We make small robot arms and want to sell a frying arm from our catalogue to restaurant fitters. Their customers can't find staff to stand over the vats all day.

We need a robot arm on its own pedestal, with a two-finger gripper that holds a frying basket.

1. Volume: 500 a year.
2. Payload: 7 kg at the tool face, with gripper, basket and food counted in.
3. Reach: with the tool pointing down, 700 mm from the middle of the foot, with the tool face anywhere from 200 to 450 mm above the counter.
4. It must dip the basket, tilt it to drain, shake it and set it down level, with the basket pointing whichever way the vats lie.
5. A full basket must swing 90° to the next vat within 2 s.
6. The dipped part of the basket must fit a vat 400 x 200 mm and 160 mm deep, and hang on the fryer's 8 mm rail.
7. Counter: four M12 bolts at 280 x 220 mm and a 45 mm cable hole 120 mm from the centre, along the long side. Footprint at most 400 x 320 mm.
8. Tool face: ISO 9409-1-50-4-M6. We buy the gripper: 24 V, 2 A, 140 N.
9. Supply: 48 V and 576 W from our existing cabinet.
10. IP54, in fat-laden air with wiping down and splashes of 180 °C oil. No cable outside the arm except a short one to the gripper.
11. If power fails, neither arm nor basket may drop. On restart the arm must know its position without moving.
12. It works beside staff without a fence and must stop on contact.
13. Everything together at most 35 kg, so that two people can place it.
14. A technician with hex keys must reach any joint's electronics with the arm standing.
15. Factory cost: 6,000 dollars without the gripper.

We machine light alloy and assemble by hand. We can't cut gears or wind motors.

---

**A full basket at arm's length**

The hard case is a full basket held straight out. I allow 2 kg for gripper, changer and the basket's grip block, which hang on the tool axis. The other 5 kg is basket and food, centred about 144 mm to one side of it.

I choose an upper arm of 400 mm and a forearm of 330 mm. The wrist adds 107 mm, so the tool axis lies 437 mm from the elbow. The payload then loads the elbow with 5 x 9.81 x 0.581 + 2 x 9.81 x 0.437 = 37 Nm. The links beyond the elbow, estimated at 5.8 kg centred 0.32 m out, add 18 Nm. With the tool pointing down that makes 55 Nm at the elbow, and the same sum at the shoulder gives about 120 Nm.

**Six axes, and a wrist of three equal joints**

A four-axis arm with a vertical quill is cheaper, but it can't tilt a basket to drain. Five axes could turn a hanging basket, but tilt it only in the arm's own plane, while the vats all lie one way. So there are six.

A forearm that rolls about its own length is the usual wrist, but it needs a different casting for that joint. I set axis 4 parallel to shoulder and elbow instead, with axis 5 square to it and axis 6 square to that. All three wrist joints then share one housing: one die for 1,500 castings a year.

**One drive in three sizes**

No cable may show, so every joint needs a hole through its middle. A multi-stage planetary gear reaches the ratio, but its sun gear sits where the cable must pass. I take hollow strain wave gears with built-in crossed roller bearings, and frameless motors; both are bought.

| Joints | Motor | Ratio | Rated / peak | Speed |
|---|---|---|---|---|
| base, shoulder | 1.6 Nm | 121 | 140 / 217 Nm | 150°/s |
| elbow | 0.64 Nm | 121 | 58 / 113 Nm | 150°/s |
| wrist | 0.32 Nm | 101 | 24 / 70 Nm | 180°/s |

The elbow's rating is 0.64 x 121 x 0.75 = 58 Nm. At the wrist, with the tool pointing down, all 7 kg at the basket's middle would ask 7 x 9.81 x 0.251 = 17 Nm, plus a little for the wrist itself. Swinging the basket far outward would pass 24 Nm, so it drains nose down.

Stator, front plate and gear stack on a turned 6061 carrier. One ring of screws clamps the stack to a shoulder in the housing. The hollow 42CrMo4 shaft runs in two ball bearings, and the front one takes the gear's thrust.

A pin brake lets the arm sink until the pin catches, which is unwelcome over oil. I use spring-applied disc brakes. The shoulder's holds 2 x 121 = 242 Nm, about twice its load. Absolute encoders read motor and output, so each joint knows its angle within one turn at switch-on.

**Housings that open at the corner**

Each housing is a right-angled bend, cut at 45° and closed by a moulded PC-ABS cap. Milled from solid, a large one would start as a block of 132 x 116 x 131 mm, or 5.4 kg, most of it chips. The cost aim rules that out. Housings, arms, elbow and foot are gravity die castings in A356-T6, machined mainly where something fits.

The walls are 6, 4 and 3.5 mm in the three housings. Each housing has two heavy rings, the drive's seat and the branch's socket, and both need a riser and chills because the walls between are too thin to feed them. I estimate 36 MPa at the large cap opening under 140 Nm and 56 MPa under the repeated 217 Nm, against a yield of 180 MPa. Fatigue governs and is still to be worked out; a load test must confirm it.

The upper arm is an 82 mm tube with a 4.5 mm wall. At 217 Nm its section modulus of 20,100 mm³ gives 11 MPa.

**Seams that carry torque and stay shut**

Flange bolts would need a rim outside the arm, where fat collects. Here a spigot enters a socket and radial countersunk screws clamp the two. The large seam has thirty M3: 30 x 2.5 kN x 0.15 x 0.05 m is over 500 Nm, more than its gear bears. The small seam's eight hold 99 Nm, and its dowel bears the rest of its gear's momentary 108. A dowel clocks each seam, an O-ring seals it behind the screws, and a silicone band covers the heads. Foam gaskets seal the caps, and a lip seal with a dust lip guards each output.

**Cables through the joints**

Power and bus run from board to board through a steel tube in each joint. At the base a full turn is spread over 259 mm of loose power wire, which is 1,390° of twist a metre. The bus at the last wrist joint has only 152 mm, or 2,370° a metre, and needs a life test. Plugs under each cap divide the trunk into sections that can be changed singly.

**Holding a basket and letting it go**

Flat fingers would hold the basket by friction, which fat takes away. The steel grip block has an ear on each side, 16 x 29 mm and straight for 5 mm, then a 4 mm nose tapered by 30°. The PPSU fingers have straight pockets 8 mm deep, whose floors bear on the ears' ends. The noses centre a crooked basket, and the straight sides carry its weight by shape. The jaws seat 3 mm before the end of their stroke, so a missed basket shows as a different jaw position.

The basket hangs 12.5° nose down when the tool points down. Once it is level, its centre lies 170 mm in front of the ears, and its tipping moment is 5 x 9.81 x 0.170 = 8.3 Nm. On ears tapered by 15° from the root, over the 17 mm between their rounded corners and without friction, that would push each finger outward with about 130 N of the 140 N available. The weight would add about 7 N, so almost nothing would be left for shaking, and a basket that slips would splash hot oil. Straight sides press only square to the jaws' travel, so neither load pushes the fingers apart. The pockets' 0.2 mm of play lets the basket nod by 0.2 / 17 rad, or 0.7°, which the wrist makes up. Shaking still needs a trial.

**The pedestal**

The foot stands on a 15 mm aluminium plate. Its cover is 1.5 mm stainless steel in two halves, because a closed one would have to pass over the whole arm. A strip behind the upper part of the split backs the sealant; below it the sealant works alone for some 47 mm.

**Building and opening it**

Each joint is built on the bench: motor into housing, then gear and output from the front, brake and board from behind. Joints and links are joined from the foot upward, with the wiring plugged on the way. Caps and bands follow, then cover, gripper and basket. For service, three screws free a cap and lay the board's face bare.

**Check against the brief**

1. 500 a year: the dies and moulds are chosen for it.
2. 7 kg: not shown until the links are weighed; with the tool pointing down, on estimated link masses, the elbow is at about 55 of 58 Nm. Levelling the basket at full stretch swings it outward and asks about 60 Nm, and 7 kg of food would ask about 70 even with the tool pointing down. Both are above the rating and within the peak, so they suit short moves only.
3. Reach: met, 785 mm against 700 at the worst height, 450 mm.
4. Dip, tilt, shake, set down: met in movement; the ears hold a full, level basket without pushing the fingers apart, but the grip is to be tested, above all while shaking.
5. 90° swing: 0.6 s at full speed plus ramps; to be tested with a full basket.
6. Vat: met, about 346 x 175 x 138 mm in 400 x 200 x 160. The hook leaves 10 mm for the 8 mm rail.
7. Counter: met, with the given holes and 330 x 275 mm over the screw heads, of 400 x 320.
8. Tool face: met, four M6 on 50 mm. The tool board makes the gripper's 24 V, with 2 A while it closes.
9. Supply: to be met by control. Shoulder and elbow lifting together at full speed would need (120 + 55) x 2.62 / 0.75 = 611 W, so the controller must slow the axes to stay within 12 A, less 0.9 A for brakes and electronics and up to 1.2 A for the gripper.
10. IP54 and oil: to be tested; the PC-ABS caps soften well below 180 °C and may need another plastic. Only the gripper lead is outside.
11. Power failure: holding is met for the arm, with a brake in every joint: 242, 109 and 50 Nm, about twice the loads or more. The gripper has one too, but its hold on a full basket is to be tested. Restart is to be tested: base and wrist joints travel two turns, and the controller must store which turn they are in.
12. Contact: missed. Collisions are sensed from motor current, which is coarser than six torque sensors but serves the cost aim, and the stop is to be tested. At full stretch and speed the basket moves at 0.981 x 2.62 = 2.6 m/s, and fresh from the oil it burns at first touch, so before release a safety scanner must be added that stops the swing before anyone comes within its reach. That adds to the cost and holds up the frying for as long as anyone stands near, so the arm works beside staff only while they keep their distance. The model still lacks this scanner. To be worked out are where it stands so that it sees every way to the vats but isn't tripped by the arm itself, how far out it must trip for the arm to stop in time, where its cable runs and how its window stays free of fat. The buyer must also say whether the frying may wait until staff step back.
13. Mass: met, 24.9 kg as listed, and 31.9 of 35 kg even with the whole payload added.
14. Service: met, three hex-socket screws a cap.
15. Cost: not costed; quotes must be set against the 6,000 dollars before release. Shared housings, castings and current sensing serve it.

Three more weak spots remain. The motor shaft's nose runs only 0.4 mm from the output flange, so I measure it on the first joints. The first housings need an X-ray at both heavy rings. Travel is limited in software alone, which must be safety-rated and also keep the arm off its own pedestal.

design.py (build123d, millimetres) builds the pieces and their assembly, and ends with product, the parts list, where each made piece names the folder of its shop programs. Its other words: bodies: what moves as one, the first standing still; joins: how the copies of a body hold; joints: a tree, each at 0 in the pose drawn; couples: gears, screws, belts and cables; order: each copy with the way it comes from, and how far; show: about six seconds of the product at work; stands: false if it is held, hung or bolted down; mounted: what a wall, door or bench holds; yearly: how many are made in a year; spec: the ratings, loads, sizes and flows of such a product; drives: what moves each axis; tools: tool points with their payload; harnesses: wires and cables with their ends, holds and runs, cut to length. Part 1 of 3:

FILE: design.py
"""Six-axis collaborative arm on its fryer pedestal, with a two-finger gripper that holds a frying basket."""

from collections import defaultdict
from dataclasses import dataclass
from functools import cache
from math import asin, atan2, cos, hypot, pi, radians, sin, sqrt, tan

from build123d import *


# ---------------------------------------------------------------- links and pose
SHOULDER_HEIGHT = 240  # mounting face to axis 2, inside the pedestal
UPPER_ARM, FOREARM = 400, 330
ELBOW_SIDE, ELBOW_RISE = 70, 58  # from the elbow's corner to the seam of joint 3 and to the forearm's seam
TOOL_LENGTH = 36  # seam of joint 6 to the flange face
POSE = (31.5, -0.5, 92.5, -2, 0, 31.5)
UPPER_ARM_D, FOREARM_D = 82, 76
UPPER_ARM_WALL, FOREARM_WALL, ELBOW_WALL, SPIGOT_WALL = 4.5, 3.5, 3, 6.5
ELBOW_ROWS = [(0, 0), (11, 2), (23, 8), (34, 7), (45, 5), (56, 7), (67, 8), (79, 2), (90, 0)]  # angle round the bend, swell of its back

# ---------------------------------------------------------------- threads and fits
PITCH = {2.5: 0.45, 3: 0.5, 4: 0.7, 5: 0.8, 6: 1, 8: 1.25}
TAP_DRILL = {2.5: 2.05, 3: 2.5, 4: 3.3, 5: 4.2, 6: 5, 8: 6.8}
CLEARANCE = {2.5: 2.9, 3: 3.4, 4: 4.5, 5: 5.5, 6: 6.6, 8: 9}
CAP_HEAD = {2.5: (4.5, 2), 3: (5.5, 2.5), 4: (7, 3), 5: (8.5, 4), 6: (10, 5), 8: (13, 6)}  # ISO 4762: head, key
CENTRE, SEAM_FIT, SLIP, PILOT, FLOAT, BOND, SEAL_LAND, RELIEF = 0.01, 0.02, 0.04, 0.05, 0.1, 0.06, 0.06, 0.6  # play on diameter
BEARING_PRESS, PIN_PRESS, PRESS, BARB, LIP = 0.012, 0.02, 0.04, 0.2, 0.4  # interference on diameter
BEARING_BOND, PIN_PLAY = 0.02, 0.2  # play of a bearing in retaining compound, and of a dowel in the gear's drilled hole
MOUTH_SWELL, PILOT_SWELL = 0.03, 0.08  # what a carrier grows: at its mouth with the stator in, at its pilot with the front plate in too
EDGE, CAST_R, SEAL_LEAD, RAMP = 0.5, 2, (0.4, 1.1), 1  # lead-in chamfer, inside corner of a casting, 20 degree lead-in for a seal, from a relief up to its land
FACE_CORD, FACE_GROOVE = 1, (1.5, 0.75)  # O-rings on the gear's two faces, squeezed by a quarter: cord, width and depth of the groove

# ---------------------------------------------------------------- seams: z = 0 is the ring of radial screws
NECK_ROOT, NECK_END, MOUTH = -3.5, 4, 4.4
SPIGOT_END, SOCKET_END, COLLAR_END = -8, -8, 5.5
SEAM_CORD, SEAM_GROOVE = 1.5, (1.15, -6.4, -4.4)  # the socket's O-ring lies behind screws and keyway: cord, depth and flanks of its groove
KEY, KEY_OUT, KEYWAY, KEYWAY_R = (3, 8), 1.5, 2.4, 1  # the dowel that clocks a seam, how far it stands out, depth and corners of its keyway
KEY_DEPTH, KEY_FLOOR = KEY[1] - KEY_OUT, -KEY[0] / 2 - 0.3
BAND_T, BAND_STRETCH, SEAM_SINK = 2.5, 0.02, 6.8
MARK_W, MARK_OUT, MARK_L = 1.5, 0.3, 5  # index grooves: the cutter, and how far its centre stands off the skin
# A socket's groove lines up with the one on the next housing's back with the axes at 0, 90, 0, 90, 180 and 90 degrees
BRANCH_MARK, FOOT_MARK, ELBOW_MARK, TOOL_MARK = 90, 180, 180, 180

# ---------------------------------------------------------------- caps
CAP_WALL, CAP_EDGE, FACET_SLOPE = 2, 2, 16
GASKET_T, GASKET_GAP, GASKET_W = 1.5, 1, 3.1  # self-adhesive closed-cell silicone foam, stuck to the housing and squeezed by a third
GASKET_NOSE = 1.5  # the larger gaskets are so much wider at the branch, where their caps' rims draw in
WELL_H, WASHER_T = 14, 0.5  # of the facet screws' wells
PAD_DEPTH, PAD_W, BACK_SEAT = 4.7, 9, 3  # under the skin, at the cap's back screw

# ---------------------------------------------------------------- drive cartridge
GEAR_FACE, FLANGE_BACK, FLANGE_RIM, FLANGE_WEB = 3, -5, 3, 3  # the output flange is recessed between its hub and its rim, and down to a web inside its bolts
POST_ANGLES, BRAKE_ANGLES = (45, 315, 135, 225), (90, 210, 330)
STANDOFF, CAP_POST, BOARD_T = 15, 25, 1.6
# Each code ring has a master and a nonius track of 1.5 mm poles. Their field falls to a third in each 0.5 mm, so a head sees 0.3% of the other ring.
RING_D, RING_T, MOTOR_RING_T, RING_GAP = 34, 5, 8, 1.4
OUTPUT_RING_SET, MOTOR_RING_SET = 1, 0.3  # travel each way: with the board on, each ring is slid onto a 0.5 mm gauge on its head and locked
HEAD_R, HEAD_W, HEAD_T = 13.5, 5, 0.9  # two opposite heads read the output ring: their mean is free of its run-out and of the board's offset
BOARD_PIN = (3, 22)  # two dowels in the brake's body locate the board; its posts only clamp it
SET_SCREW_ANGLE, SET_SCREW_Z, TUBE_FLAT = 180, 2, 0.3  # toward the housing's open back, onto a flat of the shaft or tube
SEAL_W, OUTPUT_SEAL_AT, SPRING_ROOM, WAVE_HUB, GEAR_PILOT, LEAD_NOTCH, PLATE_POCKET = 4, 5.8, 1.5, 4, 3, 8, 2.5
WAVE_STRIP = 0.5
TUBE_START, CLOCK_ANGLE, PIN_DEPTH, PIN_SPARE = SPIGOT_END + 1, 90, 5, 1
SNAP_RINGS, SNAP_PLAY = {25: (24.2, 27.7, 1.2), 30: (29, 33.6, 1.5), 37: (38.2, 33.6, 1.5), 42: (43.2, 38.6, 1.5)}, 0.05  # shaft or bore: groove, free edge, thickness
# the aluminium bridge that leads the transistors' heat into the carrier, in base and shoulder
BRIDGE_W, BRIDGE_Y, BRIDGE_SLOT, BRIDGE_SCREW, BRIDGE_GRIP, BRIDGE_DECK = 42, (-43, -18.5), (18, -27.5), (16, -37.7), 20, 7
FET_ROW, FET_PITCH, FET_T, GAP_PAD = -22.5, 6, 1, (36, 7, 1)


@dataclass(frozen=True)
class Core:
    """Shaft, brake, encoders and board, shared by the joints of one family"""
    name: str
    tube: float
    bore: float  # of the motor shaft
    steady: tuple  # bearing that centres the tube in the motor's code ring
    nose: float
    nose_seal: tuple  # outside, width
    front: tuple  # bearing: bore, outside, width
    rear: tuple
    rotor_seat: float
    flats: float
    circle: float  # of the brake screws and standoffs
    screw: float
    magnet: float  # height of the brake's magnet body
    board: float
    board_pins: tuple  # angles
    waves: int  # of the bearings' spring

    def __post_init__(self):
        vars(self).update(tail=self.rear[0] - 1, wave_circle=self.nose + 5, seal=self.front[1] + 1,
                          brake=self.circle + 5.5, board_flat=self.board / 2 - 4, nose_seal_at=GEAR_FACE - self.nose_seal[1])


@dataclass(frozen=True)
class Size:
    """One size of joint. z runs from its output seam toward the cap, x along its side branch."""
    name: str
    d: float
    rise: float  # seam to the branch's axis
    reach: float  # axis to the branch's seam
    cap_offset: float  # of the cap's 45 degree parting above the crossing of the axes
    top: float  # of the facet, on the axis
    facet: tuple  # from x, to x, half width
    drain: tuple  # of the notch by which a screw well runs out through the facet's edge: angle, length
    wall: float
    spigot: float
    seam_screws: int
    seam_length: int  # of those screws
    pin: tuple  # dowels of the gear: diameter, length
    key: float  # angle of the seam's dowel
    pin_turn: float  # angle of the gear's first dowel
    gear: tuple  # outside, length, width of the outer ring, bolt circle
    spline: tuple  # circular spline: outside, pitch diameter, width, bolt circle
    gear_ring: float  # bore of the O-ring between it and the output flange
    bolt: float
    bolts: int
    bolt_length: float
    plate: float
    motor: tuple  # stator, rotor, length, end winding
    shrink: float  # of the stator; about half is left when the carrier is 60 K warmer
    cup: float
    core: Core
    ratio: int
    bolt_sink: float = 0  # counterbores in the gear's outer ring, which keep its screws' heads behind the turning seal land

    def __post_init__(self):
        gear_end = GEAR_FACE + self.gear[1]
        plate_end = gear_end + self.plate
        shoulder = plate_end + self.plate
        bearing_at = plate_end - 2 - self.core.front[2]
        stator_at = plate_end + 2
        floor = stator_at + self.motor[2] + 1
        back = floor + self.plate + 1
        board_at = back + self.core.magnet + STANDOFF
        vars(self).update(r=self.d / 2, neck=self.d - 2 * BAND_T, bore=self.gear[0] + 0.5, barrel=self.d - 6.4, gear_end=gear_end,
                          plate_end=plate_end, shoulder=shoulder, back_screw=shoulder + 10, barrel_end=shoulder + 14,
                          stator_at=stator_at, iron_at=stator_at + self.motor[3], iron_end=floor - 1 - self.motor[3], floor=floor,
                          back=back, wave_end=GEAR_FACE + self.spline[2] - 1, magnet_end=back + self.core.magnet, board_at=board_at,
                          shaft_end=board_at - RING_GAP - self.core.steady[2] - 0.5 - MOTOR_RING_SET, ring_at=board_at + BOARD_T + RING_GAP,
                          tube_end=board_at + BOARD_T + RING_GAP + RING_T + OUTPUT_RING_SET, seal=self.spigot + 6, gear_pilot=self.spline[0] - 2, seam_ring=self.spigot - 0.5,
                          bearing_at=bearing_at, bearing_end=bearing_at + self.core.front[2], nose_at=bearing_at - SEAL_W - 3,
                          clock_pin=2 * self.plate + 8, bridge_top=board_at - FET_T - GAP_PAD[2],
                          post_end=board_at + BOARD_T + CAP_POST, flange_seat=FLANGE_BACK + self.bolt + 0.5, gear_seat=gear_end - self.gear[2] + self.bolt_sink)


LARGE_CORE = Core("Large", tube=15, bore=18, steady=(15, 21, 4), nose=20, nose_seal=(26, 4), front=(30, 42, 7), rear=(25, 37, 7), rotor_seat=34, flats=22,
                  circle=70, screw=3, magnet=10, board=80, board_pins=(150, 340), waves=4)
SMALL_CORE = Core("Small", tube=12, bore=12.6, steady=(12, 18, 4), nose=15, nose_seal=(21, 3), front=(25, 37, 7), rear=(17, 26, 5), rotor_seat=24, flats=15,
                  circle=50, screw=2.5, magnet=7, board=64, board_pins=(66, 158), waves=3)
LARGE = Size("Large", d=116, rise=77, reach=70, cap_offset=13, top=128, facet=(-54, 33, 50), drain=(70, 25), wall=6, spigot=100, seam_screws=30, seam_length=10, pin=(4, 10), key=294, pin_turn=0,
             gear=(104, 30, 17, 96), spline=(85, 63, 12, 77), gear_ring=66, bolt=4, bolts=12, bolt_length=35, plate=4, motor=(80, 50, 28, 5), shrink=0.1, cup=88, core=LARGE_CORE, ratio=121)
MEDIUM = Size("Medium", d=106, rise=77, reach=61, cap_offset=8, top=122, facet=(-47, 34, 43), drain=(), wall=4, spigot=88, seam_screws=24, seam_length=12, pin=(4, 10), key=292.5, pin_turn=0,
              gear=(90, 28, 16, 84), spline=(70, 51, 11, 62), gear_ring=53, bolt=3, bolts=12, bolt_length=30, plate=4, motor=(68, 44, 24, 5), shrink=0.1, cup=76, core=LARGE_CORE, ratio=121)
SMALL = Size("Small", d=80, rise=56, reach=51, cap_offset=4, top=105, facet=(-36, 25, 33), drain=(45, 14), wall=3.5, spigot=66, seam_screws=8, seam_length=10, pin=(3, 8), key=281, pin_turn=10,
             gear=(70, 22, 12, 64), spline=(58, 43, 9, 52), gear_ring=44.5, bolt=3, bolts=8, bolt_length=25, plate=3, motor=(50, 32, 18, 4), shrink=0.08, cup=56, core=SMALL_CORE, ratio=101, bolt_sink=2)
# a drive board's sockets, with x, y and turn: power through the tube and to the branch, motor, brake, bus through the tube and to the branch
PLUGS = {LARGE_CORE: {"J1": (27, 7, 90), "J2": (27, -7, 90), "J3": (0, -31, 0), "J4": (-22, -15.5, 0), "J5": (30.5, 15.5, 0), "J6": (22, -16, 0)},
         SMALL_CORE: {"J1": (3, 23, 90), "J2": (22, 3, 90), "J3": (0, -24.5, 0), "J4": (-12, -25, 0), "J5": (22, 11.5, 0), "J6": (22, -8, 90)}}

# ---------------------------------------------------------------- pedestal and foot
COVER_W, COVER_D, COVER_H, COVER_T, COVER_R = 330, 270, 158, 1.5, 8
COVER_SCREW_X, COVER_SCREW_Z, COVER_GAP = 64, 72, 0.3
LAP_W = 24  # strip behind the cover's split
PLATE_T, PLATE_HOLES, PLATE_CABLE = 15, (280, 220), (120, 45)
BRACKET_L, BRACKET_H, BRACKET_FOOT, BRACKET_T, BRACKET_SCREW = 160, 70, 38, 4, 26
BRACKET_NOTCH, BRACKET_WAIST = (108, 60, 5), 24  # between its screws both legs are cut back to the waist
FOOT_D, FOOT_T, FOOT_CIRCLE, FOOT_WALL, DOWEL = 160, 12, 140, 5, 6
FOOT_HOLE_AT, FOOT_SLOT_AT, FOOT_SLOT = 90, 270, (8, DOWEL + 2 * CENTRE)  # one dowel locates the foot; the other, in a radial slot, only clocks it
FOOT_DOWELS = FOOT_HOLE_AT, FOOT_SLOT_AT
FOOT_H = SHOULDER_HEIGHT - LARGE.rise
FOOT_THICK_TO, FOOT_UPPER_WALL = 82, 3  # the wall is thinner above the socket
INLET_Z, INLET_FACE, INLET_THREAD = 64, 56, (20, 1.5)
EARTH_Z, EARTH_NUTS = 36, (6.2, 10.4)  # the nuts under the skin, with the ring terminal between them
INLET_BACK, TIE_POST_Z, TIE_POST_L = 12, 72, 30

# ---------------------------------------------------------------- tool end; the face is ISO 9409-1-50-4-M6
ISO_PILOT, ISO_CIRCLE, ISO_RECESS, ISO_DEPTH, ISO_THREAD = 63, 50, 31.5, 6, 8.5
TOOL_RIM, TOOL_SOCKET_Z = 82, -18
LIGHT_Z, LIGHT_ANGLE = -16, 188
TOOL_FLOOR, TOOL_SPACER, TOOL_BOARD, TOOL_BOARD_FLAT, TOOL_POST_R, TOOL_POST_ANGLES, TOOL_POST_THREAD = -23, 4, 60, 21, 24, (70, 160, 270), 7.2
TOOL_TIE_POST, TOOL_PLUGS = 10, {"J1": (-14.5, 4, -90), "J2": (9, 0, 90), "J3": (-21.5, -4, 0)}  # power, tool socket, bus
CHANGER_D, CHANGER_H, CHANGER_SOCKET = 71, 18, 8
GRIPPER_W, GRIPPER_D, GRIPPER_END, BELLOWS_END, JAW_END = 90, 60, 110, 117, 122  # ends: below the flange face
RACK_AT, RACK_H, PINION_D, JAW_STROKE, JAW_SPARE = 94, 10, 12, 19, 3  # the fingers seat on the basket with stroke to spare
JAW_OPEN = JAW_STROKE - JAW_SPARE
FINGER_L, FINGER_T, FINGER_ROOT, FINGER_TIP, FINGER_KNEE, FINGER_SCREWS = 92, 17, 22, 30, (26, 34), 11
BLOCK_W, BLOCK_H, BLOCK_FRONT, BLOCK_BACK, BLOCK_TOP, BLOCK_BEVEL = 60, 55, 14, 8.2, 169, 2.5
EAR, EAR_R, EAR_AT = (16, 29, 9), 6, 193  # wide, high, long; its straight sides carry the basket without pushing the fingers apart
EAR_NOSE, EAR_PLAY = (4, 30), 0.2  # length and taper of its end, too steep to stick; play in the finger's pocket
FINGER_GAP = 1  # a finger bears on its ear's end, clear of the block's side
FINGER_FACE = BLOCK_W / 2 + FINGER_GAP
CLAMP_T, CLAMP_H, CLAMP_SCREWS = 6, 44, (42, 28)

# ---------------------------------------------------------------- basket: origin in the middle of the rim's rear wire
BASKET_L, BASKET_W, BASKET_H, BASKET_TILT, BASKET_DROP = 328, 170, 131, 12.5, 231
FLOOR_W, FLOOR_REAR, FLOOR_FRONT = 120, 12, 22
RIM_WIRE, HANDLE_WIRE, FRAME_WIRE, MESH_WIRE, MESH_PITCH = 5, 5, 4, 1.2, 8
SET_DOWN, WIRE_TOE = 0.15, 0.7  # crossed wires sink into each other as they are tacked; legs end this far past the foot wire's middle, clear of the table
HOOK_W, HANDLE_WIRES, HANDLE_Y, HANDLE_RISE, HANDLE_SLOPE, HANDLE_L = 78, (18, 6), 7, 74, 20, 95


# ================================================================ helpers
def section(points, plane=Plane.XZ):
    """Half section for a revolve, from (diameter, height) corners."""
    with BuildSketch(plane) as sketch:
        with BuildLine():
            Polyline(*[(d / 2, z) for d, z in points], close=True)
        make_face()
    return sketch.sketch


def annulus(inner, outer, z0, z1, plane=Plane.XZ):
    return section([(inner, z0), (outer, z0), (outer, z1), (inner, z1)], plane)


def stepped(start, steps, inside=False, edge=EDGE):
    """Corners of a turned contour from (diameter, up to z) steps, with every standing edge chamfered."""
    way, points = -1 if inside else 1, []
    for k, (d, end) in enumerate(steps):
        first, last = (min(edge, way * (d - steps[n][0]) / 4) if 0 <= n < len(steps) else edge for n in (k - 1, k + 1))
        first, last = (min(c, 0.4 * (end - start)) for c in (first, last))
        points += [(d - 2 * way * first, start), (d, start + first)] if first > 0 else [(d, start)]
        points += [(d, end - last), (d - 2 * way * last, end)] if last > 0 else [(d, end)]
        start = end
    return points


def relieved(start, lands, steps):
    """A stepped contour whose last land runs down a ramp into its relief."""
    d, z = lands[-1]
    return stepped(start, lands)[:-2] + [(d, z), (steps[0][0], z + RAMP)] + stepped(z, steps)[2:]


def turned(contours):
    outside, inside = contours
    return section(outside + inside[::-1])


def frame(origin, x, z):
    return Plane(origin, x_dir=x, z_dir=z).location


def circle_of(diameter, z, angles, down=False):
    """Places on a bolt circle; their z points out of the face. A count in place of angles starts half a step from x."""
    angles = [(k + 0.5) * 360 / angles for k in range(angles)] if isinstance(angles, int) else angles
    return [Rot(0, 0, a) * Pos(diameter / 2, 0, z) * Rot(180 * down, 0, 0) for a in angles]


def radial(diameter, z, angles):
    """Places round a cylinder; their z points outward."""
    angles = [k * 360 / angles for k in range(angles)] if isinstance(angles, int) else angles
    return [Rot(0, 0, a) * Pos(diameter / 2, 0, z) * Rot(0, 90, 0) for a in angles]


def drill_depth(d, depth):
    return depth + 2 * PITCH[d]


@cache
def tapped(d, depth):
    """A blind tapped hole under z = 0, with its tap drill."""
    core, end = TAP_DRILL[d], drill_depth(d, depth)
    with BuildPart() as hole:
        revolve(section([(0, 0.2), (d, 0.2), (d, -depth), (core, -depth), (core, -end), (0, -end - 0.3 * core)]), Axis.Z)
    return hole.part


@cache
def drilled(d, depth, sink=0):
    """A plain or countersunk hole under z = 0."""
    mouth = [(0, 1), (sink + 2, 1), (d, (d - sink) / 2)] if sink else [(0, 0.2), (d, 0.2)]
    with BuildPart() as hole:
        revolve(section([*mouth, (d, -depth), (0, -depth)]), Axis.Z)
    return hole.part


def reamed(d, depth):
    """A blind dowel hole under z = 0, a little deeper than its dowel goes."""
    return drilled(d, depth + PIN_SPARE)


def holes(tool, places):
    add([place * tool for place in places], mode=Mode.SUBTRACT)


def socket_screws(j, seam=Location()):
    return [seam * place for place in radial(j.neck, 0, j.seam_screws)]


def spigot_screws(j, seam=Location()):
    return [seam * place for place in radial(j.spigot, 0, j.seam_screws)]


@cache
def socket_cut(j):
    """What is machined off a link's end to give the neck, the socket and its chamfer."""
    with BuildPart() as cut:
        revolve(section([(j.neck, NECK_ROOT), (j.d + 4, NECK_ROOT), (j.d + 4, NECK_END + 3), (0, NECK_END + 3), (0, SOCKET_END), (j.spigot, SOCKET_END),
                         (j.spigot, NECK_END - EDGE), (j.spigot + 2 * EDGE, NECK_END), (j.neck, NECK_END)]), Axis.Z)
    return cut.part


def spigot_contour(j):
    d = j.spigot - SEAM_FIT
    return [(d - 2 * SEAL_LEAD[0], SPIGOT_END), (d, SPIGOT_END + SEAL_LEAD[1]), (d, NECK_END)]


def seam_key(j, seam=Location()):
    """Where a spigot's dowel stands out of it."""
    return seam * radial(j.spigot, 0, [j.key])[0]


def keyway(j, seam, mark=None):
    """The keyway for the spigot's dowel, inside the neck and under the spigot's collar, and the index groove beside the band"""
    with BuildSketch(Plane.XY.offset(KEY_FLOOR)) as slot:
        with Locations((j.spigot / 2, 0)):
            RectangleRounded(2 * KEYWAY, KEY[0] + 2 * CENTRE, KEYWAY_R)
    holes(Solid.extrude(slot.sketch.face(), (0, 0, NECK_END - KEY_FLOOR + 1)), [seam * Rot(0, 0, j.key)])
    if mark:
        holes(drilled(MARK_W, MARK_L), [seam * circle_of(j.d + 2 * MARK_OUT, NECK_ROOT, [mark])[0]])


def seam_groove(j):
    """Root and flanks of a socket's O-ring groove"""
    return j.spigot + 2 * SEAM_GROOVE[0], *SEAM_GROOVE[1:]


def seam_features(j, seam, mark=None):
    """Countersinks, O-ring groove and keyway of a socket."""
    holes(drilled(CLEARANCE[3], 8, SEAM_SINK), socket_screws(j, seam))
    holes(Solid.revolve(annulus(0, *seam_groove(j)).face(), 360, Axis.Z), [seam])
    keyway(j, seam, mark)


def socket(j, seam, mark=None):
    holes(socket_cut(j), [seam])
    seam_features(j, seam, mark)


@cache
def socket_boss(j, wall, stock=1.5):
    """The cast ring that a socket is bored from, rounded into the link's wall."""
    bore, root, low = j.spigot / 2 - stock, j.r - wall + 0.1, SOCKET_END - CAST_R - 0.2
    with BuildPart() as boss:
        with BuildSketch(Plane.XZ) as ring:
            Polygon((bore, SOCKET_END), (root, SOCKET_END), (root, low), (j.r - 1, low), (j.r - 1, NECK_END + stock), (bore, NECK_END + stock), align=None)
            fillet(ring.vertices().sort_by_distance((root, SOCKET_END))[0], CAST_R)
        revolve(axis=Axis.Z)
    return boss.part


# ================================================================ housings, caps and seams
def branch(j):
    return frame((j.reach, 0, j.rise), (0, 0, -1), (1, 0, 0))


def parting(j):
    return Plane((0, 0, j.rise + j.cap_offset), x_dir=(1, 0, 1), z_dir=(-1, 0, 1))


@cache
def mitre(j, r, z0, x1):
    """Barrel and branch as one mitred bend, blended at the corner."""
    down, out = j.rise - j.r - 5, j.reach - j.r - 4
    planes = [Plane((out * t * t, 0, j.rise - down * (1 - t) ** 2), x_dir=(-1, 0, 1), z_dir=(1, 0, 1)) for t in (0, 0.25, 0.5, 0.75, 1)]
    ovals = [Face(Wire([Edge.make_ellipse(r * sqrt(2), r, plane)])) for plane in planes]
    with BuildPart() as bend:
        loft(ovals)
        extrude(ovals[0], 250, dir=(0, 0, -1))
        extrude(ovals[-1], 250, dir=(1, 0, 0))
        split(bisect_by=Plane.XY.offset(z0))
        split(bisect_by=Plane.YZ.offset(x1), keep=Keep.BOTTOM)
    return bend.part


@cache
def barrel(j, stock=0):
    """The ring inside a housing that takes the cartridge"""
    bores = [(j.bore - 2 * stock, j.shoulder - stock), (j.cup - 2 * stock, j.barrel_end)]
    inside = stepped(MOUTH - stock, bores, inside=True)[:-2] + bores[-1:]
    with BuildPart() as ring:
        revolve(turned(([(j.barrel, MOUTH - stock), (j.barrel, j.barrel_end)], inside)), Axis.Z)
        with Locations((PAD_DEPTH - j.r, 0, j.back_screw - 6)):
            Box(10, 40, 20, align=(Align.MAX, Align.CENTER, Align.MIN), mode=Mode.SUBTRACT)
    return ring.part


def zero_mark(j):
    """Ends of the index groove on a housing's back, on the centre line of its ball cutter."""
    return [Vector(-j.r - MARK_OUT, 0, MOUTH + z) for z in (-1, MARK_L)]


def clock_place(j, z):
    """The one dowel that lines up housing, carrier, front plate and gear"""
    return circle_of(j.gear[3], z, [CLOCK_ANGLE], down=True)


def housing(j):
    """The edge of the large one's cap opening sees 26 MPa for each 100 N m of the shoulder; tempered to T6, it yields at 180."""
    end = j.reach + NECK_END
    with BuildPart() as part:
        add(mitre(j, j.r, MOUTH, end))
        split(bisect_by=parting(j), keep=Keep.BOTTOM)
        add(mitre(j, j.r - j.wall, 0, end + 5), mode=Mode.SUBTRACT)
        add(barrel(j))
        add(branch(j) * socket_boss(j, j.wall))
        socket(j, branch(j), BRANCH_MARK)
        revolve(annulus(0, j.bore, MOUTH, j.shoulder), Axis.Z, mode=Mode.SUBTRACT)
        holes(drilled(j.seal, OUTPUT_SEAL_AT + SEAL_W - MOUTH, j.seal + 1.2), [Pos(0, 0, MOUTH) * Rot(180, 0, 0)])  # seat of the output seal
        holes(reamed(j.bolt, PIN_DEPTH), clock_place(j, j.shoulder))
        holes(tapped(j.bolt, gear_thread(j)), circle_of(j.gear[3], j.shoulder, j.bolts, down=True))
        holes(drilled(3, j.r - j.cup / 2), radial(j.d - 2 * PAD_DEPTH, j.back_screw, [180]))
        start, stop = zero_mark(j)
        with Locations(stop):
            Sphere(MARK_W / 2, mode=Mode.SUBTRACT)
            Cylinder(MARK_W / 2, (stop - start).length, align=(Align.CENTER, Align.CENTER, Align.MAX), mode=Mode.SUBTRACT)
    return part.part


def gear_thread(j):
    """The large housing's threads run through its barrel, outside the gear's O-ring; the others are blind"""
    return j.barrel_end - j.shoulder + 3 * PITCH[j.bolt] if j is LARGE else j.gear_seat + j.bolt_length - j.shoulder + 1.2


def cap_outline(j, t, wall=0):
    """A cap's section, from its parting (t = 0) to its facet (t = 1)."""
    r, shift, (x0, x1, half), points = j.r - wall, j.cap_offset / 2, j.facet, []
    for angle in range(-180, 180, 15):
        c, s = cos(radians(angle)), sin(radians(angle))
        rim = sqrt(r * r - (shift * s) ** 2) - shift * hypot(c, 0.1 * s)
        full, length = (2.6, x1 - x0 - half - 1.3 * wall) if c > 0 else (2, half - wall)
        swell = (abs(c) ** full + abs(s) ** full) ** (-1 / full)
        bow = 0.35 * t + 0.65 * t * t
        share = bow + (t - bow) * max(c, 0)
        x = (rim * c - shift - 0.3 * wall * max(c, 0)) * (1 - share) + (x0 + half + length * swell * c) * share
        y = rim * s * (1 - share) + (half - wall) * swell * s * share
        points.append(Vector(x, y, (j.rise + j.cap_offset + x) * (1 - t) + (j.top - wall + x * tan(radians(FACET_SLOPE))) * t))
    return Face(Wire([Edge.make_spline(points, periodic=True, parameters=list(range(len(points) + 1)))]))


def cap_posts(j):
    return circle_of(j.core.circle, j.post_end, POST_ANGLES[:2])


def well_outlines(j, width, z):
    """The two screw wells in the plan, each with its drain."""
    with BuildSketch(Plane.XY.offset(z)) as plan:
        for post, side in zip(cap_posts(j), (1, -1)):
            centre = Vector(post.position.X, post.position.Y)
            if j.drain:
                SlotCenterPoint(centre + Vector(j.drain[1] / 2, 0).rotate(Axis.Z, side * j.drain[0]), centre, width)
            else:
                with Locations(centre):
                    Circle(width / 2)
    return plan.sketch


@cache
def cap_skin(j):
    """A cap's outside, with the wells of its two facet screws."""
    hole = CLEARANCE[j.core.screw]
    with BuildPart() as skin:
        loft([cap_outline(j, k / 3) for k in range(4)])
        fillet(skin.faces().filter_by(GeomType.PLANE).sort_by(Axis.Z)[-1].edges(), CAP_EDGE)
        extrude(well_outlines(j, CAP_HEAD[j.core.screw][0] + 0.5, j.post_end + CAP_WALL), WELL_H, taper=-1, mode=Mode.SUBTRACT)
        with Locations(*cap_posts(j)):
            Cone(hole / 2, hole / 2 + 0.05, CAP_WALL, align=(Align.CENTER, Align.CENTER, Align.MIN), mode=Mode.SUBTRACT)
    return skin.part


@cache
def cap_room(j):
    """A cap's inside, less two bosses and the pad of the back screw"""
    with BuildPart() as room:
        loft([cap_outline(j, k / 3, CAP_WALL) for k in range(4)])
        extrude(well_outlines(j, CAP_HEAD[j.core.screw][0] + 3.5, j.post_end), WELL_H, taper=-1, mode=Mode.SUBTRACT)
        with BuildSketch(Plane.XY.offset(j.back_screw - 5)):
            with Locations((PAD_DEPTH - j.r - 0.1, 0)):
                Rectangle(10, PAD_W, align=(Align.MAX, Align.CENTER))
        extrude(amount=j.top, taper=-0.6, mode=Mode.SUBTRACT)
    return room.part


@cache
def back_well(j, length=8):
    """The recess and hole of a cap's back screw."""
    with BuildPart() as well:
        revolve(section([(0, BACK_SEAT - PAD_DEPTH), (CLEARANCE[3], BACK_SEAT - PAD_DEPTH), (CLEARANCE[3] + 0.1, 0), (6.2, 0), (6.2 + 0.04 * length, length), (0, length)]), Axis.Z)
    return radial(j.d - 2 * BACK_SEAT, j.back_screw, [180])[0] * well.part


def cap(j):
    with BuildPart() as part:
        add(cap_skin(j))
        split(bisect_by=parting(j).offset(GASKET_GAP))
        add(cap_room(j), mode=Mode.SUBTRACT)
        add(back_well(j), mode=Mode.SUBTRACT)
    return part.part


def gasket_edges(j):
    """Outer and inner edge of a cap's gasket, in the flat."""
    rim = parting(j).to_local_coords(cap_outline(j, 0)).edge()
    spots = [(rim @ (k / 48), Vector(0, 0, 1).cross(rim % (k / 48))) for k in range(48)]
    steps = (0, 0), (GASKET_W, GASKET_NOSE if j.core is LARGE_CORE else 0)
    return [Edge.make_spline([p + inward * (step + nose * min(inward.X, 0) ** 2) for p, inward in spots], periodic=True) for step, nose in steps]


def gasket(j):
    outer, inner = gasket_edges(j)
    with BuildPart() as part:
        extrude(Face(Wire([outer]), [Wire([inner])]), GASKET_T, dir=(0, 0, 1))
    return part.part


def band(j):  # drawn as moulded; stretched onto its neck it stands about 1 mm proud
    with BuildPart() as part:
        revolve(annulus(j.neck * (1 - BAND_STRETCH), j.d, NECK_ROOT, NECK_END), Axis.Z)
        fillet(part.edges().filter_by(GeomType.CIRCLE).group_by(SortBy.RADIUS)[-1], 0.8)
    return part.part


# ================================================================ made pieces of a drive cartridge
def flange_contours(j):
    """Its bores take the cable tube, the seal on the motor shaft's nose, and the circular spline."""
    c = j.core
    outside = spigot_contour(j) + stepped(NECK_END, [(j.seal - 0.6, COLLAR_END)], edge=0.15)
    inside = stepped(SPIGOT_END, [(c.tube - 2, TUBE_START), (c.tube - PRESS, c.nose_seal_at), (c.nose_seal[0], GEAR_FACE), (j.spline[0], COLLAR_END)], inside=True, edge=0.3)
    return outside, inside


def flange_recess(j):
    return j.core.tube + 2 * FLANGE_RIM, j.spigot - 2 * FLANGE_RIM


def flange_web(j):
    return j.core.nose_seal[0] + 2 * FLANGE_RIM, j.spline[3] - CAP_HEAD[j.bolt][0] - 4


def gear_dowels(j, z, down=False):
    """Three dowels clock the output flange on the gear and catch it if a collision makes it slip; they fit one way only, and are shut in between two blind holes."""
    return circle_of(j.spline[3], z, [j.pin_turn + a for a in (0, 90, 180)], down)


def seam_thread(j):
    return j.seam_length + 1 - (j.neck - j.spigot) / 2


def output_flange(j):
    bolts, (width, depth), ring = circle_of(j.spline[3], FLANGE_BACK, j.bolts, down=True), FACE_GROOVE, j.gear_ring + FACE_CORD
    with BuildPart() as part:
        revolve(turned(flange_contours(j)), Axis.Z)
        revolve(annulus(*flange_recess(j), SPIGOT_END, FLANGE_BACK), Axis.Z, mode=Mode.SUBTRACT)
        revolve(annulus(*flange_web(j), FLANGE_BACK, GEAR_FACE - FLANGE_WEB), Axis.Z, mode=Mode.SUBTRACT)
        revolve(annulus(ring - width, ring + width, GEAR_FACE - depth, GEAR_FACE), Axis.Z, mode=Mode.SUBTRACT)
        with Locations(*bolts):
            CounterBoreHole(CLEARANCE[j.bolt] / 2, (CAP_HEAD[j.bolt][0] + 1) / 2, j.flange_seat - FLANGE_BACK, GEAR_FACE - FLANGE_BACK)
        holes(tapped(3, seam_thread(j)), spigot_screws(j))
        holes(reamed(KEY[0], KEY_DEPTH), [seam_key(j)])
        holes(reamed(j.pin[0], j.pin[1] / 2), gear_dowels(j, GEAR_FACE))
    return part.part


def snap_groove(j, d):
    """Root and flanks of a groove before the front bearing. That bearing locates the shaft: each of its rings lies between a shoulder and a snap ring."""
    root, _, thick = SNAP_RINGS[d]
    return root, j.bearing_at - thick - SNAP_PLAY, j.bearing_at


def plate_contours(j):
    """Gear pilot, seal seat and bearing seat all face the front. The rear spigot is pressed into the carrier and shuts the stator in."""
    outer, end = j.core.front[1], j.iron_at - 0.3
    outside = relieved(j.nose_at, [(j.spline[1] - 2 if j.spline[1] < outer + 10 else outer + 8, j.gear_end - GEAR_PILOT + 0.4), (j.gear_pilot - CENTRE, j.gear_end),
                                   (j.gear[0], j.plate_end), (j.motor[0] + MOUTH_SWELL + PRESS, j.shoulder)], [(j.motor[0] - RELIEF, end)])
    inside = stepped(j.nose_at, [(j.core.seal, j.nose_at + SEAL_W), (outer, j.bearing_end), (outer - 3, j.plate_end), (j.motor[0] - 5, end)], inside=True, edge=0.3)
    return outside, inside


def plate_pocket(j):
    """The ring between bearing boss and spigot, which only the larger plates have room for."""
    return (j.core.front[1] + 6, j.motor[0] - 6) if j.core is LARGE_CORE else ()


def front_plate(j):
    with BuildPart() as part:
        revolve(turned(plate_contours(j)), Axis.Z)
        revolve(annulus(0, *snap_groove(j, j.core.front[1])), Axis.Z, mode=Mode.SUBTRACT)
        if plate_pocket(j):
            revolve(annulus(*plate_pocket(j), j.plate_end - PLATE_POCKET, j.plate_end), Axis.Z, mode=Mode.SUBTRACT)
        with Locations(*circle_of(j.gear[3], j.plate_end, j.bolts), *clock_place(j, j.gear_end)):
            Hole(CLEARANCE[j.bolt] / 2, j.plate)
    return part.part


def carrier_contours(j):
    """A short pilot next to the flange centres it in the housing, after the dowel has entered. Over the stator's iron it is relieved."""
    bore, outer, width = j.core.rear
    seat_end = j.floor + width + SPRING_ROOM
    outside = relieved(j.plate_end, [(j.gear[0], j.shoulder), (j.cup - PILOT - PILOT_SWELL, j.iron_at)], [(j.cup - RELIEF, j.back), (outer + 5, seat_end + 1.5)])
    inside = stepped(j.plate_end, [(j.motor[0], j.iron_end), (j.motor[0] - 5, j.floor), (outer, seat_end), (bore + 4, seat_end + 1.5)], inside=True)
    return outside, inside


def notch_start(j):
    """Centre of the round end of the notch that the motor leads leave by."""
    return j.motor[0] / 2 - 1


def bridge_screws(z):
    return [Pos(side * BRIDGE_SCREW[0], BRIDGE_SCREW[1], z) for side in (-1, 1)]


def carrier_threads(j):
    return circle_of(j.core.circle, j.back, BRAKE_ANGLES) + bridge_screws(j.back) * (j is LARGE)


def carrier(j):
    with BuildPart() as part:
        revolve(turned(carrier_contours(j)), Axis.Z)
        with Locations(*circle_of(j.gear[3], j.shoulder, j.bolts), *clock_place(j, j.plate_end)):
            Hole(CLEARANCE[j.bolt] / 2, j.plate)
        holes(tapped(j.core.screw, 6), carrier_threads(j))
        with BuildSketch(Plane.XY.offset(j.iron_end + 1)):
            SlotCenterPoint((0, -notch_start(j) - 10), (0, -notch_start(j)), LEAD_NOTCH)
        extrude(amount=j.back - j.iron_end, mode=Mode.SUBTRACT)
    return part.part


def shaft_steps(j, stock=0):
    """Nose, seal land, front journal, bearing shoulder, rotor stop, rotor seat, bearing shoulder, rear journal, tail."""
    c = j.core
    land = c.front[0] + (BEARING_PRESS + stock if stock else -SEAL_LAND)  # turned as one with the journal, ground smaller so that the bearing passes
    return [(c.nose - CENTRE + stock, j.wave_end), (land, j.bearing_at), (c.front[0] + BEARING_PRESS + stock, j.bearing_end),
            (c.front[0] + 3.5, j.iron_at - 2), (max(c.rotor_seat, c.front[0]) + 5, j.iron_at),
            (c.rotor_seat - BOND, j.iron_end + 1), (c.rear[0] + 2.8, j.floor), (c.rear[0] + BEARING_PRESS + stock, j.floor + c.rear[2] + 1), (c.tail - CENTRE + stock, j.shaft_end)]


def shaft_contours(j, stock=0):
    start, steps = j.core.nose_seal_at + 0.4, shaft_steps(j, stock)
    lead_in = [(steps[0][0] - 2 * SEAL_LEAD[0], start), (steps[0][0], start + SEAL_LEAD[1])]
    return lead_in + stepped(start, steps, edge=0.3)[2:], stepped(start, [(j.core.bore, j.shaft_end)], inside=True, edge=0.3)


def motor_shaft(j):
    with BuildPart() as part:
        revolve(turned(shaft_contours(j)), Axis.Z)
        revolve(annulus(j.d, *snap_groove(j, j.core.front[0])), Axis.Z, mode=Mode.SUBTRACT)
        holes(tapped(2.5, 7), circle_of(j.core.wave_circle, j.wave_end, 4, down=True))
        with Locations(*circle_of(j.core.flats - FLOAT, j.magnet_end, (0, 180))):  # two flats drive the brake disc and the code ring
            Box(5, j.core.tail, STANDOFF, align=(Align.MIN, Align.CENTER, Align.MIN), mode=Mode.SUBTRACT)
    return part.part


def cable_tube(j):
    with BuildPart() as part:
        revolve(annulus(j.core.tube - 2, j.core.tube, TUBE_START, j.tube_end), Axis.Z)
        chamfer(part.edges().filter_by(GeomType.CIRCLE).group_by(SortBy.RADIUS)[-1], 0.3)
        with Locations(*circle_of(j.core.tube - 2 * TUBE_FLAT, j.ring_at, [SET_SCREW_ANGLE])):  # flat for the code ring's set screw
            Box(1, j.core.tube, j.tube_end - j.ring_at, align=(Align.MIN, Align.CENTER, Align.MIN), mode=Mode.SUBTRACT)
    return part.part


def make_heat_bridge():
    """It stands on the carrier astride the motor leads, and reaches over the brake to the transistors."""
    j, (outer, inner) = LARGE, BRIDGE_Y
    with BuildPart() as part:
        with BuildSketch(Plane.XY.offset(j.back)):
            with Locations((0, (outer + inner) / 2)):
                RectangleRounded(BRIDGE_W, inner - outer, 2)
            with Locations((0, outer)):
                RectangleRounded(BRIDGE_SLOT[0], 2 * (BRIDGE_SLOT[1] - outer), 4, mode=Mode.SUBTRACT)
        extrude(amount=j.bridge_top - j.back)
        revolve(annulus(0, j.core.brake + 1, j.back, j.bridge_top - BRIDGE_DECK), Axis.Z, mode=Mode.SUBTRACT)
        with Locations(*bridge_screws(j.bridge_top)):
            CounterBoreHole(CLEARANCE[3] / 2, 3.25, j.bridge_top - j.back - BRIDGE_GRIP)
    return part.part


def board_dowels(c, z):
    return circle_of(c.circle - 0.5, z, c.board_pins)


def drive_board(c):
    with BuildPart() as part:
        with BuildSketch():
            Circle(c.board / 2)
            with Locations((c.board_flat, -c.board_flat)):  # two flats let the wires pass
                Rectangle(c.board, c.board, align=(Align.MAX, Align.MIN), mode=Mode.INTERSECT)
            Circle(c.tube / 2 + 1, mode=Mode.SUBTRACT)
            with PolarLocations(c.circle / 2, len(POST_ANGLES), POST_ANGLES[0]):
                Circle(c.screw / 2 + 0.1, mode=Mode.SUBTRACT)
        extrude(amount=BOARD_T)
        holes(drilled(BOARD_PIN[0] + PILOT, BOARD_T), board_dowels(c, BOARD_T))
    return part.part


def make_large_housing():
    return housing(LARGE)


def make_medium_housing():
    return housing(MEDIUM)


def make_small_housing():
    return housing(SMALL)


def make_large_cap():
    return cap(LARGE)


def make_medium_cap():
    return cap(MEDIUM)


def make_small_cap():
    return cap(SMALL)


def make_large_cap_gasket():
    return gasket(LARGE)


def make_medium_cap_gasket():
    return gasket(MEDIUM)


def make_small_cap_gasket():
    return gasket(SMALL)


def make_large_seam_band():
    return band(LARGE)


def make_medium_seam_band():
    return band(MEDIUM)


def make_small_seam_band():
    return band(SMALL)


def make_large_output_flange():
    return output_flange(LARGE)


def make_medium_output_flange():
    return output_flange(MEDIUM)


def make_small_output_flange():
    return output_flange(SMALL)


def make_large_front_plate():
    return front_plate(LARGE)


def make_medium_front_plate():
    return front_plate(MEDIUM)


def make_small_front_plate():
    return front_plate(SMALL)


def make_large_carrier():
    return carrier(LARGE)


def make_medium_carrier():
    return carrier(MEDIUM)


def make_small_carrier():
    return carrier(SMALL)


def make_large_motor_shaft():
    return motor_shaft(LARGE)


def make_medium_motor_shaft():
    return motor_shaft(MEDIUM)


def make_small_motor_shaft():
    return motor_shaft(SMALL)


def make_large_cable_tube():
    return cable_tube(LARGE)


def make_medium_cable_tube():
    return cable_tube(MEDIUM)


def make_small_cable_tube():
    return cable_tube(SMALL)


def make_large_drive_board():
    return drive_board(LARGE_CORE)


def make_small_drive_board():
    return drive_board(SMALL_CORE)


# ================================================================ foot, arms, elbow and tool flange
FOOT_SEAM = Pos(0, 0, FOOT_H)


def foot_contours():
    inner, upper = LARGE.d - 2 * FOOT_WALL, LARGE.d - 2 * FOOT_UPPER_WALL
    outside = [(FOOT_D - 2, 0), (FOOT_D, 1), (FOOT_D, FOOT_T - 1), (FOOT_D - 2, FOOT_T), (LARGE.d + 6, FOOT_T), (LARGE.d, FOOT_T + 3),
               (LARGE.d, FOOT_H + NECK_ROOT), (LARGE.neck, FOOT_H + NECK_ROOT), (LARGE.neck, FOOT_H + NECK_END)]
    inside = [(inner, 0), (inner, FOOT_THICK_TO), (upper, FOOT_THICK_TO + 6), (upper, FOOT_H + SOCKET_END - 6), (LARGE.spigot, FOOT_H + SOCKET_END),
              (LARGE.spigot, FOOT_H + NECK_END - EDGE), (LARGE.spigot + 2 * EDGE, FOOT_H + NECK_END)]
    return outside, inside


def make_base_foot():
    with BuildPart() as part:
        revolve(turned(foot_contours()), Axis.Z)
        seam_features(LARGE, FOOT_SEAM, FOOT_MARK)
        holes(drilled(CLEARANCE[8], FOOT_T), circle_of(FOOT_CIRCLE, FOOT_T, 4))
        holes(drilled(DOWEL, FOOT_T), circle_of(FOOT_CIRCLE, FOOT_T, [FOOT_HOLE_AT]))
        with BuildSketch(*circle_of(FOOT_CIRCLE, 0, [FOOT_SLOT_AT])):
            SlotOverall(*FOOT_SLOT)
        extrude(amount=FOOT_T, mode=Mode.SUBTRACT)
        holes(drilled(CLEARANCE[3], 8, SEAM_SINK), radial(LARGE.d, TIE_POST_Z, [180]))
        with Locations(*radial(LARGE.d, INLET_Z, [0])):
            CounterBoreHole(INLET_THREAD[0] / 2, 15, LARGE.r - INLET_FACE, 10)
        with Locations(*radial(LARGE.d, EARTH_Z, [0])):
            CounterBoreHole(2, 5, 1, 10)
    return part.part


UPPER_ARM_L = UPPER_ARM - LARGE.reach - MEDIUM.reach  # seam to seam
FOREARM_L = FOREARM - ELBOW_RISE - SMALL.reach
# outside corners between the two shoulders: diameter, z, blend radius
UPPER_ARM_SKIN = [(LARGE.d, 12, 8), (UPPER_ARM_D, 27, 12), (UPPER_ARM_D, UPPER_ARM_L - 25, 12), (MEDIUM.d, UPPER_ARM_L - 12, 8)]
FOREARM_SKIN = [(MEDIUM.d, 12, 8), (FOREARM_D, 26, 14), (SMALL.d, FOREARM_L - 20, 500)]

# cored bores
LARGE_BORE, MEDIUM_BORE, SMALL_BORE = (j.spigot - 2 * SPIGOT_WALL for j in (LARGE, MEDIUM, SMALL))
UPPER_ARM_BORE = UPPER_ARM_D - 2 * UPPER_ARM_WALL
UPPER_ARM_CORE = [(LARGE_BORE, 7, 3), (LARGE.spigot + 2, 12, 2), (UPPER_ARM_BORE, 25, 10), (UPPER_ARM_BORE, UPPER_ARM_L - 23, 10), (MEDIUM.spigot + 4, UPPER_ARM_L - 12, 2), (MEDIUM_BORE, UPPER_ARM_L - 7, 3)]
FOREARM_CORE = [(MEDIUM_BORE, 7, 3), (MEDIUM.spigot + 4, 12, 2), (FOREARM_D - 2 * FOREARM_WALL, 23.5, 10), (SMALL.d - 2 * FOREARM_WALL, FOREARM_L - 15, 8), (SMALL_BORE, FOREARM_L - 7, 4)]


def far_seam(length):
    return Pos(0, 0, length) * Rot(180, 0, 0)


def blended(rows, z0, z1):
    """A solid of revolution from z0 to z1 through rounded corners."""
    with BuildPart() as solid:
        with BuildSketch(Plane.XZ) as sketch:
            Polygon((0, z0), (rows[0][0] / 2, z0), *[(d / 2, z) for d, z, _ in rows], (rows[-1][0] / 2, z1), (0, z1), align=None)
            for d, z, radius in rows:
                fillet(sketch.vertices().sort_by_distance((d / 2, z))[0], radius)
        revolve(axis=Axis.Z)
    return solid.part


def arm(near, far, length, skin, core):
    with BuildPart() as part:
        add(blended(skin, NECK_END, length - NECK_END))
        for j, seam in ((near, Location()), (far, far_seam(length))):
            revolve(seam * section([(0, SPIGOT_END), *spigot_contour(j), (0, NECK_END)]), Axis.Z)
            holes(drilled(3, 9), spigot_screws(j, seam))
            holes(drilled(KEY[0] - PIN_PRESS, 9), [seam_key(j, seam)])  # it runs through the wall, so only the press keeps the dowel
        add(blended(core, SPIGOT_END, length - SPIGOT_END), mode=Mode.SUBTRACT)
    return part.part


def make_upper_arm():
    return arm(LARGE, MEDIUM, UPPER_ARM_L, UPPER_ARM_SKIN, UPPER_ARM_CORE)


def make_forearm():
    return arm(MEDIUM, SMALL, FOREARM_L, FOREARM_SKIN, FOREARM_CORE)


ELBOW_SEAMS = frame((ELBOW_SIDE, 0, 0), (0, 0, -1), (1, 0, 0)), Pos(0, 0, ELBOW_RISE)


@cache
def elbow_body(r, past):
    """The elbow's bend, full at its flattened back, running on past both seams."""
    bend, ovals = ELBOW_RISE - NECK_END, []
    for angle, swell in ELBOW_ROWS:
        out = Vector(-cos(radians(angle)), 0, -sin(radians(angle)))
        plane = Plane(Vector(bend, 0, bend) + out * (bend + swell / 2), x_dir=out, z_dir=out.cross(Vector(0, 1, 0)))
        ovals.append(Face(Wire([Edge.make_ellipse(r + swell / 2, r, plane) if swell else Edge.make_circle(r, plane)])))
    with BuildPart() as body:
        loft(ovals)
        extrude(ovals[0], ELBOW_RISE + past - bend, dir=(0, 0, 1))
        extrude(ovals[-1], ELBOW_SIDE + past - bend, dir=(1, 0, 0))
    return body.part


def make_elbow():
    with BuildPart() as part:
        add(elbow_body(MEDIUM.r, NECK_END))
        add(elbow_body(MEDIUM.r - ELBOW_WALL, NECK_END + 5), mode=Mode.SUBTRACT)
        for seam, mark in zip(ELBOW_SEAMS, (ELBOW_MARK, None)):
            add(seam * socket_boss(MEDIUM, ELBOW_WALL))
            socket(MEDIUM, seam, mark)
    return part.part


def tool_contours():
    face, j = -TOOL_LENGTH, SMALL
    outside = [(ISO_PILOT - 1, face), (ISO_PILOT, face + 0.5), (ISO_PILOT, face + 3), (TOOL_RIM - 5, face + 3), (TOOL_RIM, face + 5.5), (TOOL_RIM, face + 14),
               (j.d, face + 16), (j.d, NECK_ROOT), (j.neck, NECK_ROOT), (j.neck, NECK_END)]
    recess = [(ISO_RECESS + 1, face), (ISO_RECESS, face + 0.5), (ISO_RECESS, face + ISO_DEPTH), (0, face + ISO_DEPTH)]
    room = [(0, TOOL_FLOOR), (j.spigot, TOOL_FLOOR), (j.spigot, NECK_END - EDGE), (j.spigot + 2 * EDGE, NECK_END)]
    return outside, recess + room


TOOL_SOCKET_FACE = SMALL.r - 1


def make_tool_flange():
    with BuildPart() as part:
        revolve(turned(tool_contours()), Axis.Z)
        seam_features(SMALL, Location(), TOOL_MARK)
        holes(tapped(6, ISO_THREAD), circle_of(ISO_CIRCLE, -TOOL_LENGTH, 4, down=True))
        holes(drilled(DOWEL, 7), circle_of(ISO_CIRCLE, -TOOL_LENGTH, [0], down=True))
        holes(tapped(2.5, TOOL_POST_THREAD), circle_of(2 * TOOL_POST_R, TOOL_FLOOR, TOOL_POST_ANGLES))
        with Locations(*radial(TOOL_RIM, TOOL_SOCKET_Z, [0])):
            CounterBoreHole(4, 6.5, TOOL_RIM / 2 - TOOL_SOCKET_FACE, 10)
        holes(drilled(3, 9), radial(SMALL.d, LIGHT_Z, [LIGHT_ANGLE]))  # status light
    return part.part


def make_tool_board():
    with BuildPart() as part:
        with BuildSketch():
            Circle(TOOL_BOARD / 2)
            split(bisect_by=Plane.YZ.offset(TOOL_BOARD_FLAT), keep=Keep.BOTTOM)
        extrude(amount=BOARD_T)
        holes(drilled(2.7, BOARD_T), circle_of(2 * TOOL_POST_R, BOARD_T, TOOL_POST_ANGLES))
        holes(drilled(1.7, BOARD_T), [Pos(*TOOL_PLUGS["J1"][:2]) * Pos(x, -2.5, BOARD_T) for x in (-1.25, 1.25)])  # pegs of the Nano-Fit socket
    return part.part


# ================================================================ pedestal
INNER_W, INNER_D = COVER_W - 2 * COVER_T, COVER_D - 2 * COVER_T
PLATE_SIZE = INNER_W - 1, INNER_D - 1
BRACKET_BOLTS = [Pos(x * COVER_SCREW_X, y * (INNER_D / 2 - BRACKET_SCREW), PLATE_T) for x in (-1, 1) for y in (-1, 1)]


def plate_blank():
    with BuildSketch() as blank:
        RectangleRounded(*PLATE_SIZE, COVER_R)
        with GridLocations(*PLATE_HOLES, 2, 2):
            Circle(7, mode=Mode.SUBTRACT)
        with Locations((PLATE_CABLE[0], 0)):
            Circle(PLATE_CABLE[1] / 2, mode=Mode.SUBTRACT)
    return blank.sketch


def make_pedestal_plate():
    with BuildPart() as part:
        extrude(plate_blank(), PLATE_T)
        holes(drilled(8, PLATE_T), circle_of(FOOT_CIRCLE, PLATE_T, 4))
        holes(drilled(DOWEL, PLATE_T), circle_of(FOOT_CIRCLE, PLATE_T, FOOT_DOWELS))
        holes(drilled(5, PLATE_T), BRACKET_BOLTS)
    return part.part


def make_cover_bracket():
    with BuildPart() as part:
        with BuildSketch(Plane.YZ) as angle:
            Polygon((0, 0), (BRACKET_FOOT, 0), (BRACKET_FOOT, BRACKET_T), (BRACKET_T, BRACKET_T), (BRACKET_T, BRACKET_H), (0, BRACKET_H), align=None)
            fillet(angle.vertices().sort_by_distance((BRACKET_T, BRACKET_T))[0], BRACKET_T + 1)
            fillet(angle.vertices().sort_by_distance((0, 0))[0], 2 * BRACKET_T + 1)
        extrude(amount=BRACKET_L / 2, both=True)
        with BuildSketch(Plane.XY, Plane.XZ.offset(-BRACKET_T)):
            with Locations((0, BRACKET_WAIST)):
                RectangleRounded(*BRACKET_NOTCH, align=(Align.CENTER, Align.MIN))
        extrude(amount=BRACKET_T, mode=Mode.SUBTRACT)
        for x in (-COVER_SCREW_X, COVER_SCREW_X):
            holes(drilled(CLEARANCE[5], BRACKET_T), [Pos(x, BRACKET_SCREW, BRACKET_T)])
            holes(drilled(4, BRACKET_T), [Pos(x, 0, COVER_SCREW_Z - PLATE_T) * Rot(90, 0, 0)])
    return part.part


def make_cover_skirt():
    with BuildPart() as part:
        with BuildSketch():
            RectangleRounded(COVER_W, COVER_D, COVER_R + COVER_T)
            RectangleRounded(INNER_W, INNER_D, COVER_R, mode=Mode.SUBTRACT)
            split(bisect_by=Plane.YZ.offset(COVER_GAP))
        extrude(amount=COVER_H - COVER_T)
        with Locations(Pos(COVER_SCREW_X, 0, COVER_SCREW_Z) * Rot(90, 0, 0)):
            Hole(2.5)
    return part.part


def make_cover_deck():
    with BuildPart() as part:
        with BuildSketch():
            RectangleRounded(COVER_W, COVER_D, COVER_R + COVER_T)
            Circle(LARGE.r + 1, mode=Mode.SUBTRACT)
            split(bisect_by=Plane.YZ.offset(COVER_GAP))
        extrude(amount=COVER_T)
    return part.part


LAP_SIZE = INNER_D / 2 - LARGE.r - 1, COVER_H - COVER_T - PLATE_T - BRACKET_H - 1  # under the deck, down the skirt


def make_cover_lap():
    (long, high), t = LAP_SIZE, COVER_T
    with BuildPart() as part:
        with BuildSketch(Plane.YZ) as angle:
            Polygon((0, 0), (long, 0), (long, t), (t, t), (t, high), (0, high), align=None)
            fillet(angle.vertices().sort_by_distance((t, t))[0], t)
            fillet(angle.vertices().sort_by_distance((0, 0))[0], 2 * t)
        extrude(amount=LAP_W / 2, both=True)
    return part.part


def make_cover_sealant():
    """It fills the split and the ring round the foot, and is struck off flush."""
    low = (Align.CENTER, Align.CENTER, Align.MIN)
    with BuildPart() as part:
        Box(2 * COVER_GAP, COVER_D, COVER_H, align=low)
        Cylinder(LARGE.r + 1, COVER_H, align=low)
        Box(INNER_W, INNER_D, COVER_H - COVER_T, align=low, mode=Mode.SUBTRACT)
        Cylinder(LARGE.r, COVER_H, align=low, mode=Mode.SUBTRACT)
    return part.part


# ================================================================ fingers, grip block and basket
POCKET_AT = EAR_AT - JAW_END  # along a finger
POCKET = EAR[1] + EAR_PLAY, EAR[0] + EAR_PLAY, EAR_R + EAR_PLAY / 2


def finger_outline():
    half = [(0, FINGER_ROOT / 2), (FINGER_KNEE[0], FINGER_ROOT / 2), (FINGER_KNEE[1], FINGER_TIP / 2), (FINGER_L - 3, FINGER_TIP / 2), (FINGER_L, FINGER_TIP / 2 - 3)]
    return [(x, -y) for x, y in half] + half[::-1]


FINGER_HOLES = [Pos(0, y * FINGER_SCREWS / 2, -FINGER_T / 2) * Rot(0, -90, 0) for y in (-1, 1)]


def make_finger():
    """x runs from the root to the tip; z = 0 is the gripping face."""
    with BuildPart() as part:
        with BuildSketch():
            Polygon(*finger_outline(), align=None)
        extrude(amount=-FINGER_T)
        with BuildSketch():  # pocket for the grip block's ear
            with Locations((POCKET_AT, 0)):
                RectangleRounded(*POCKET)
        extrude(amount=FINGER_GAP - EAR[2], mode=Mode.SUBTRACT)
        holes(tapped(4, 13), FINGER_HOLES)
    return part.part


BLOCK_MID = EAR_AT - BLOCK_TOP - BLOCK_H / 2  # the block's origin lies between its ears
SLOT_W, SLOT_FLOOR = HANDLE_WIRES[0] + HANDLE_WIRE + 0.8, HANDLE_Y - HANDLE_WIRE / 2
CLAMP_HOLES = [Pos(x * CLAMP_SCREWS[0] / 2, BLOCK_BACK, BLOCK_MID + z * CLAMP_SCREWS[1] / 2) * Rot(-90, 0, 0) for x in (-1, 1) for z in (-1, 1)]


def make_grip_block():
    with BuildPart() as part:
        with Locations((0, -BLOCK_FRONT, BLOCK_MID)):
            Box(BLOCK_W, BLOCK_FRONT + BLOCK_BACK, BLOCK_H, align=(Align.CENTER, Align.MIN, Align.CENTER))
        chamfer(part.edges().filter_by(Axis.Z).group_by(Axis.Y)[0], BLOCK_BEVEL)
        straight = EAR[2] - EAR_NOSE[0]
        for start, length, taper in ((0, straight, 0), (straight, *EAR_NOSE)):  # the nose draws a tilted basket home
            with BuildSketch(Plane.YZ.offset(BLOCK_W / 2 + start)):
                RectangleRounded(EAR[0], EAR[1], EAR_R)
            mirror(extrude(amount=length, taper=taper), Plane.YZ)
        with Locations((0, SLOT_FLOOR, BLOCK_MID)):
            Box(SLOT_W, HANDLE_WIRE, BLOCK_H, align=(Align.CENTER, Align.MIN, Align.CENTER), mode=Mode.SUBTRACT)
        holes(tapped(4, 10), CLAMP_HOLES)
    return part.part


def make_grip_clamp():
    with BuildPart() as part:
        with BuildSketch():
            RectangleRounded(BLOCK_W - 4, CLAMP_H, 3)
            with GridLocations(*CLAMP_SCREWS, 2, 2):
                Circle(CLEARANCE[4] / 2, mode=Mode.SUBTRACT)
        extrude(amount=CLAMP_T)
    return part.part


def bent_wire(points, d, radius):
    with BuildPart() as part:
        with BuildLine() as path:
            FilletPolyline(*points, radius=radius)
        with BuildSketch(Plane(points[0], z_dir=Vector(points[1]) - Vector(points[0]))):
            Circle(d / 2)
        sweep(path=path.wire())
    return part.part
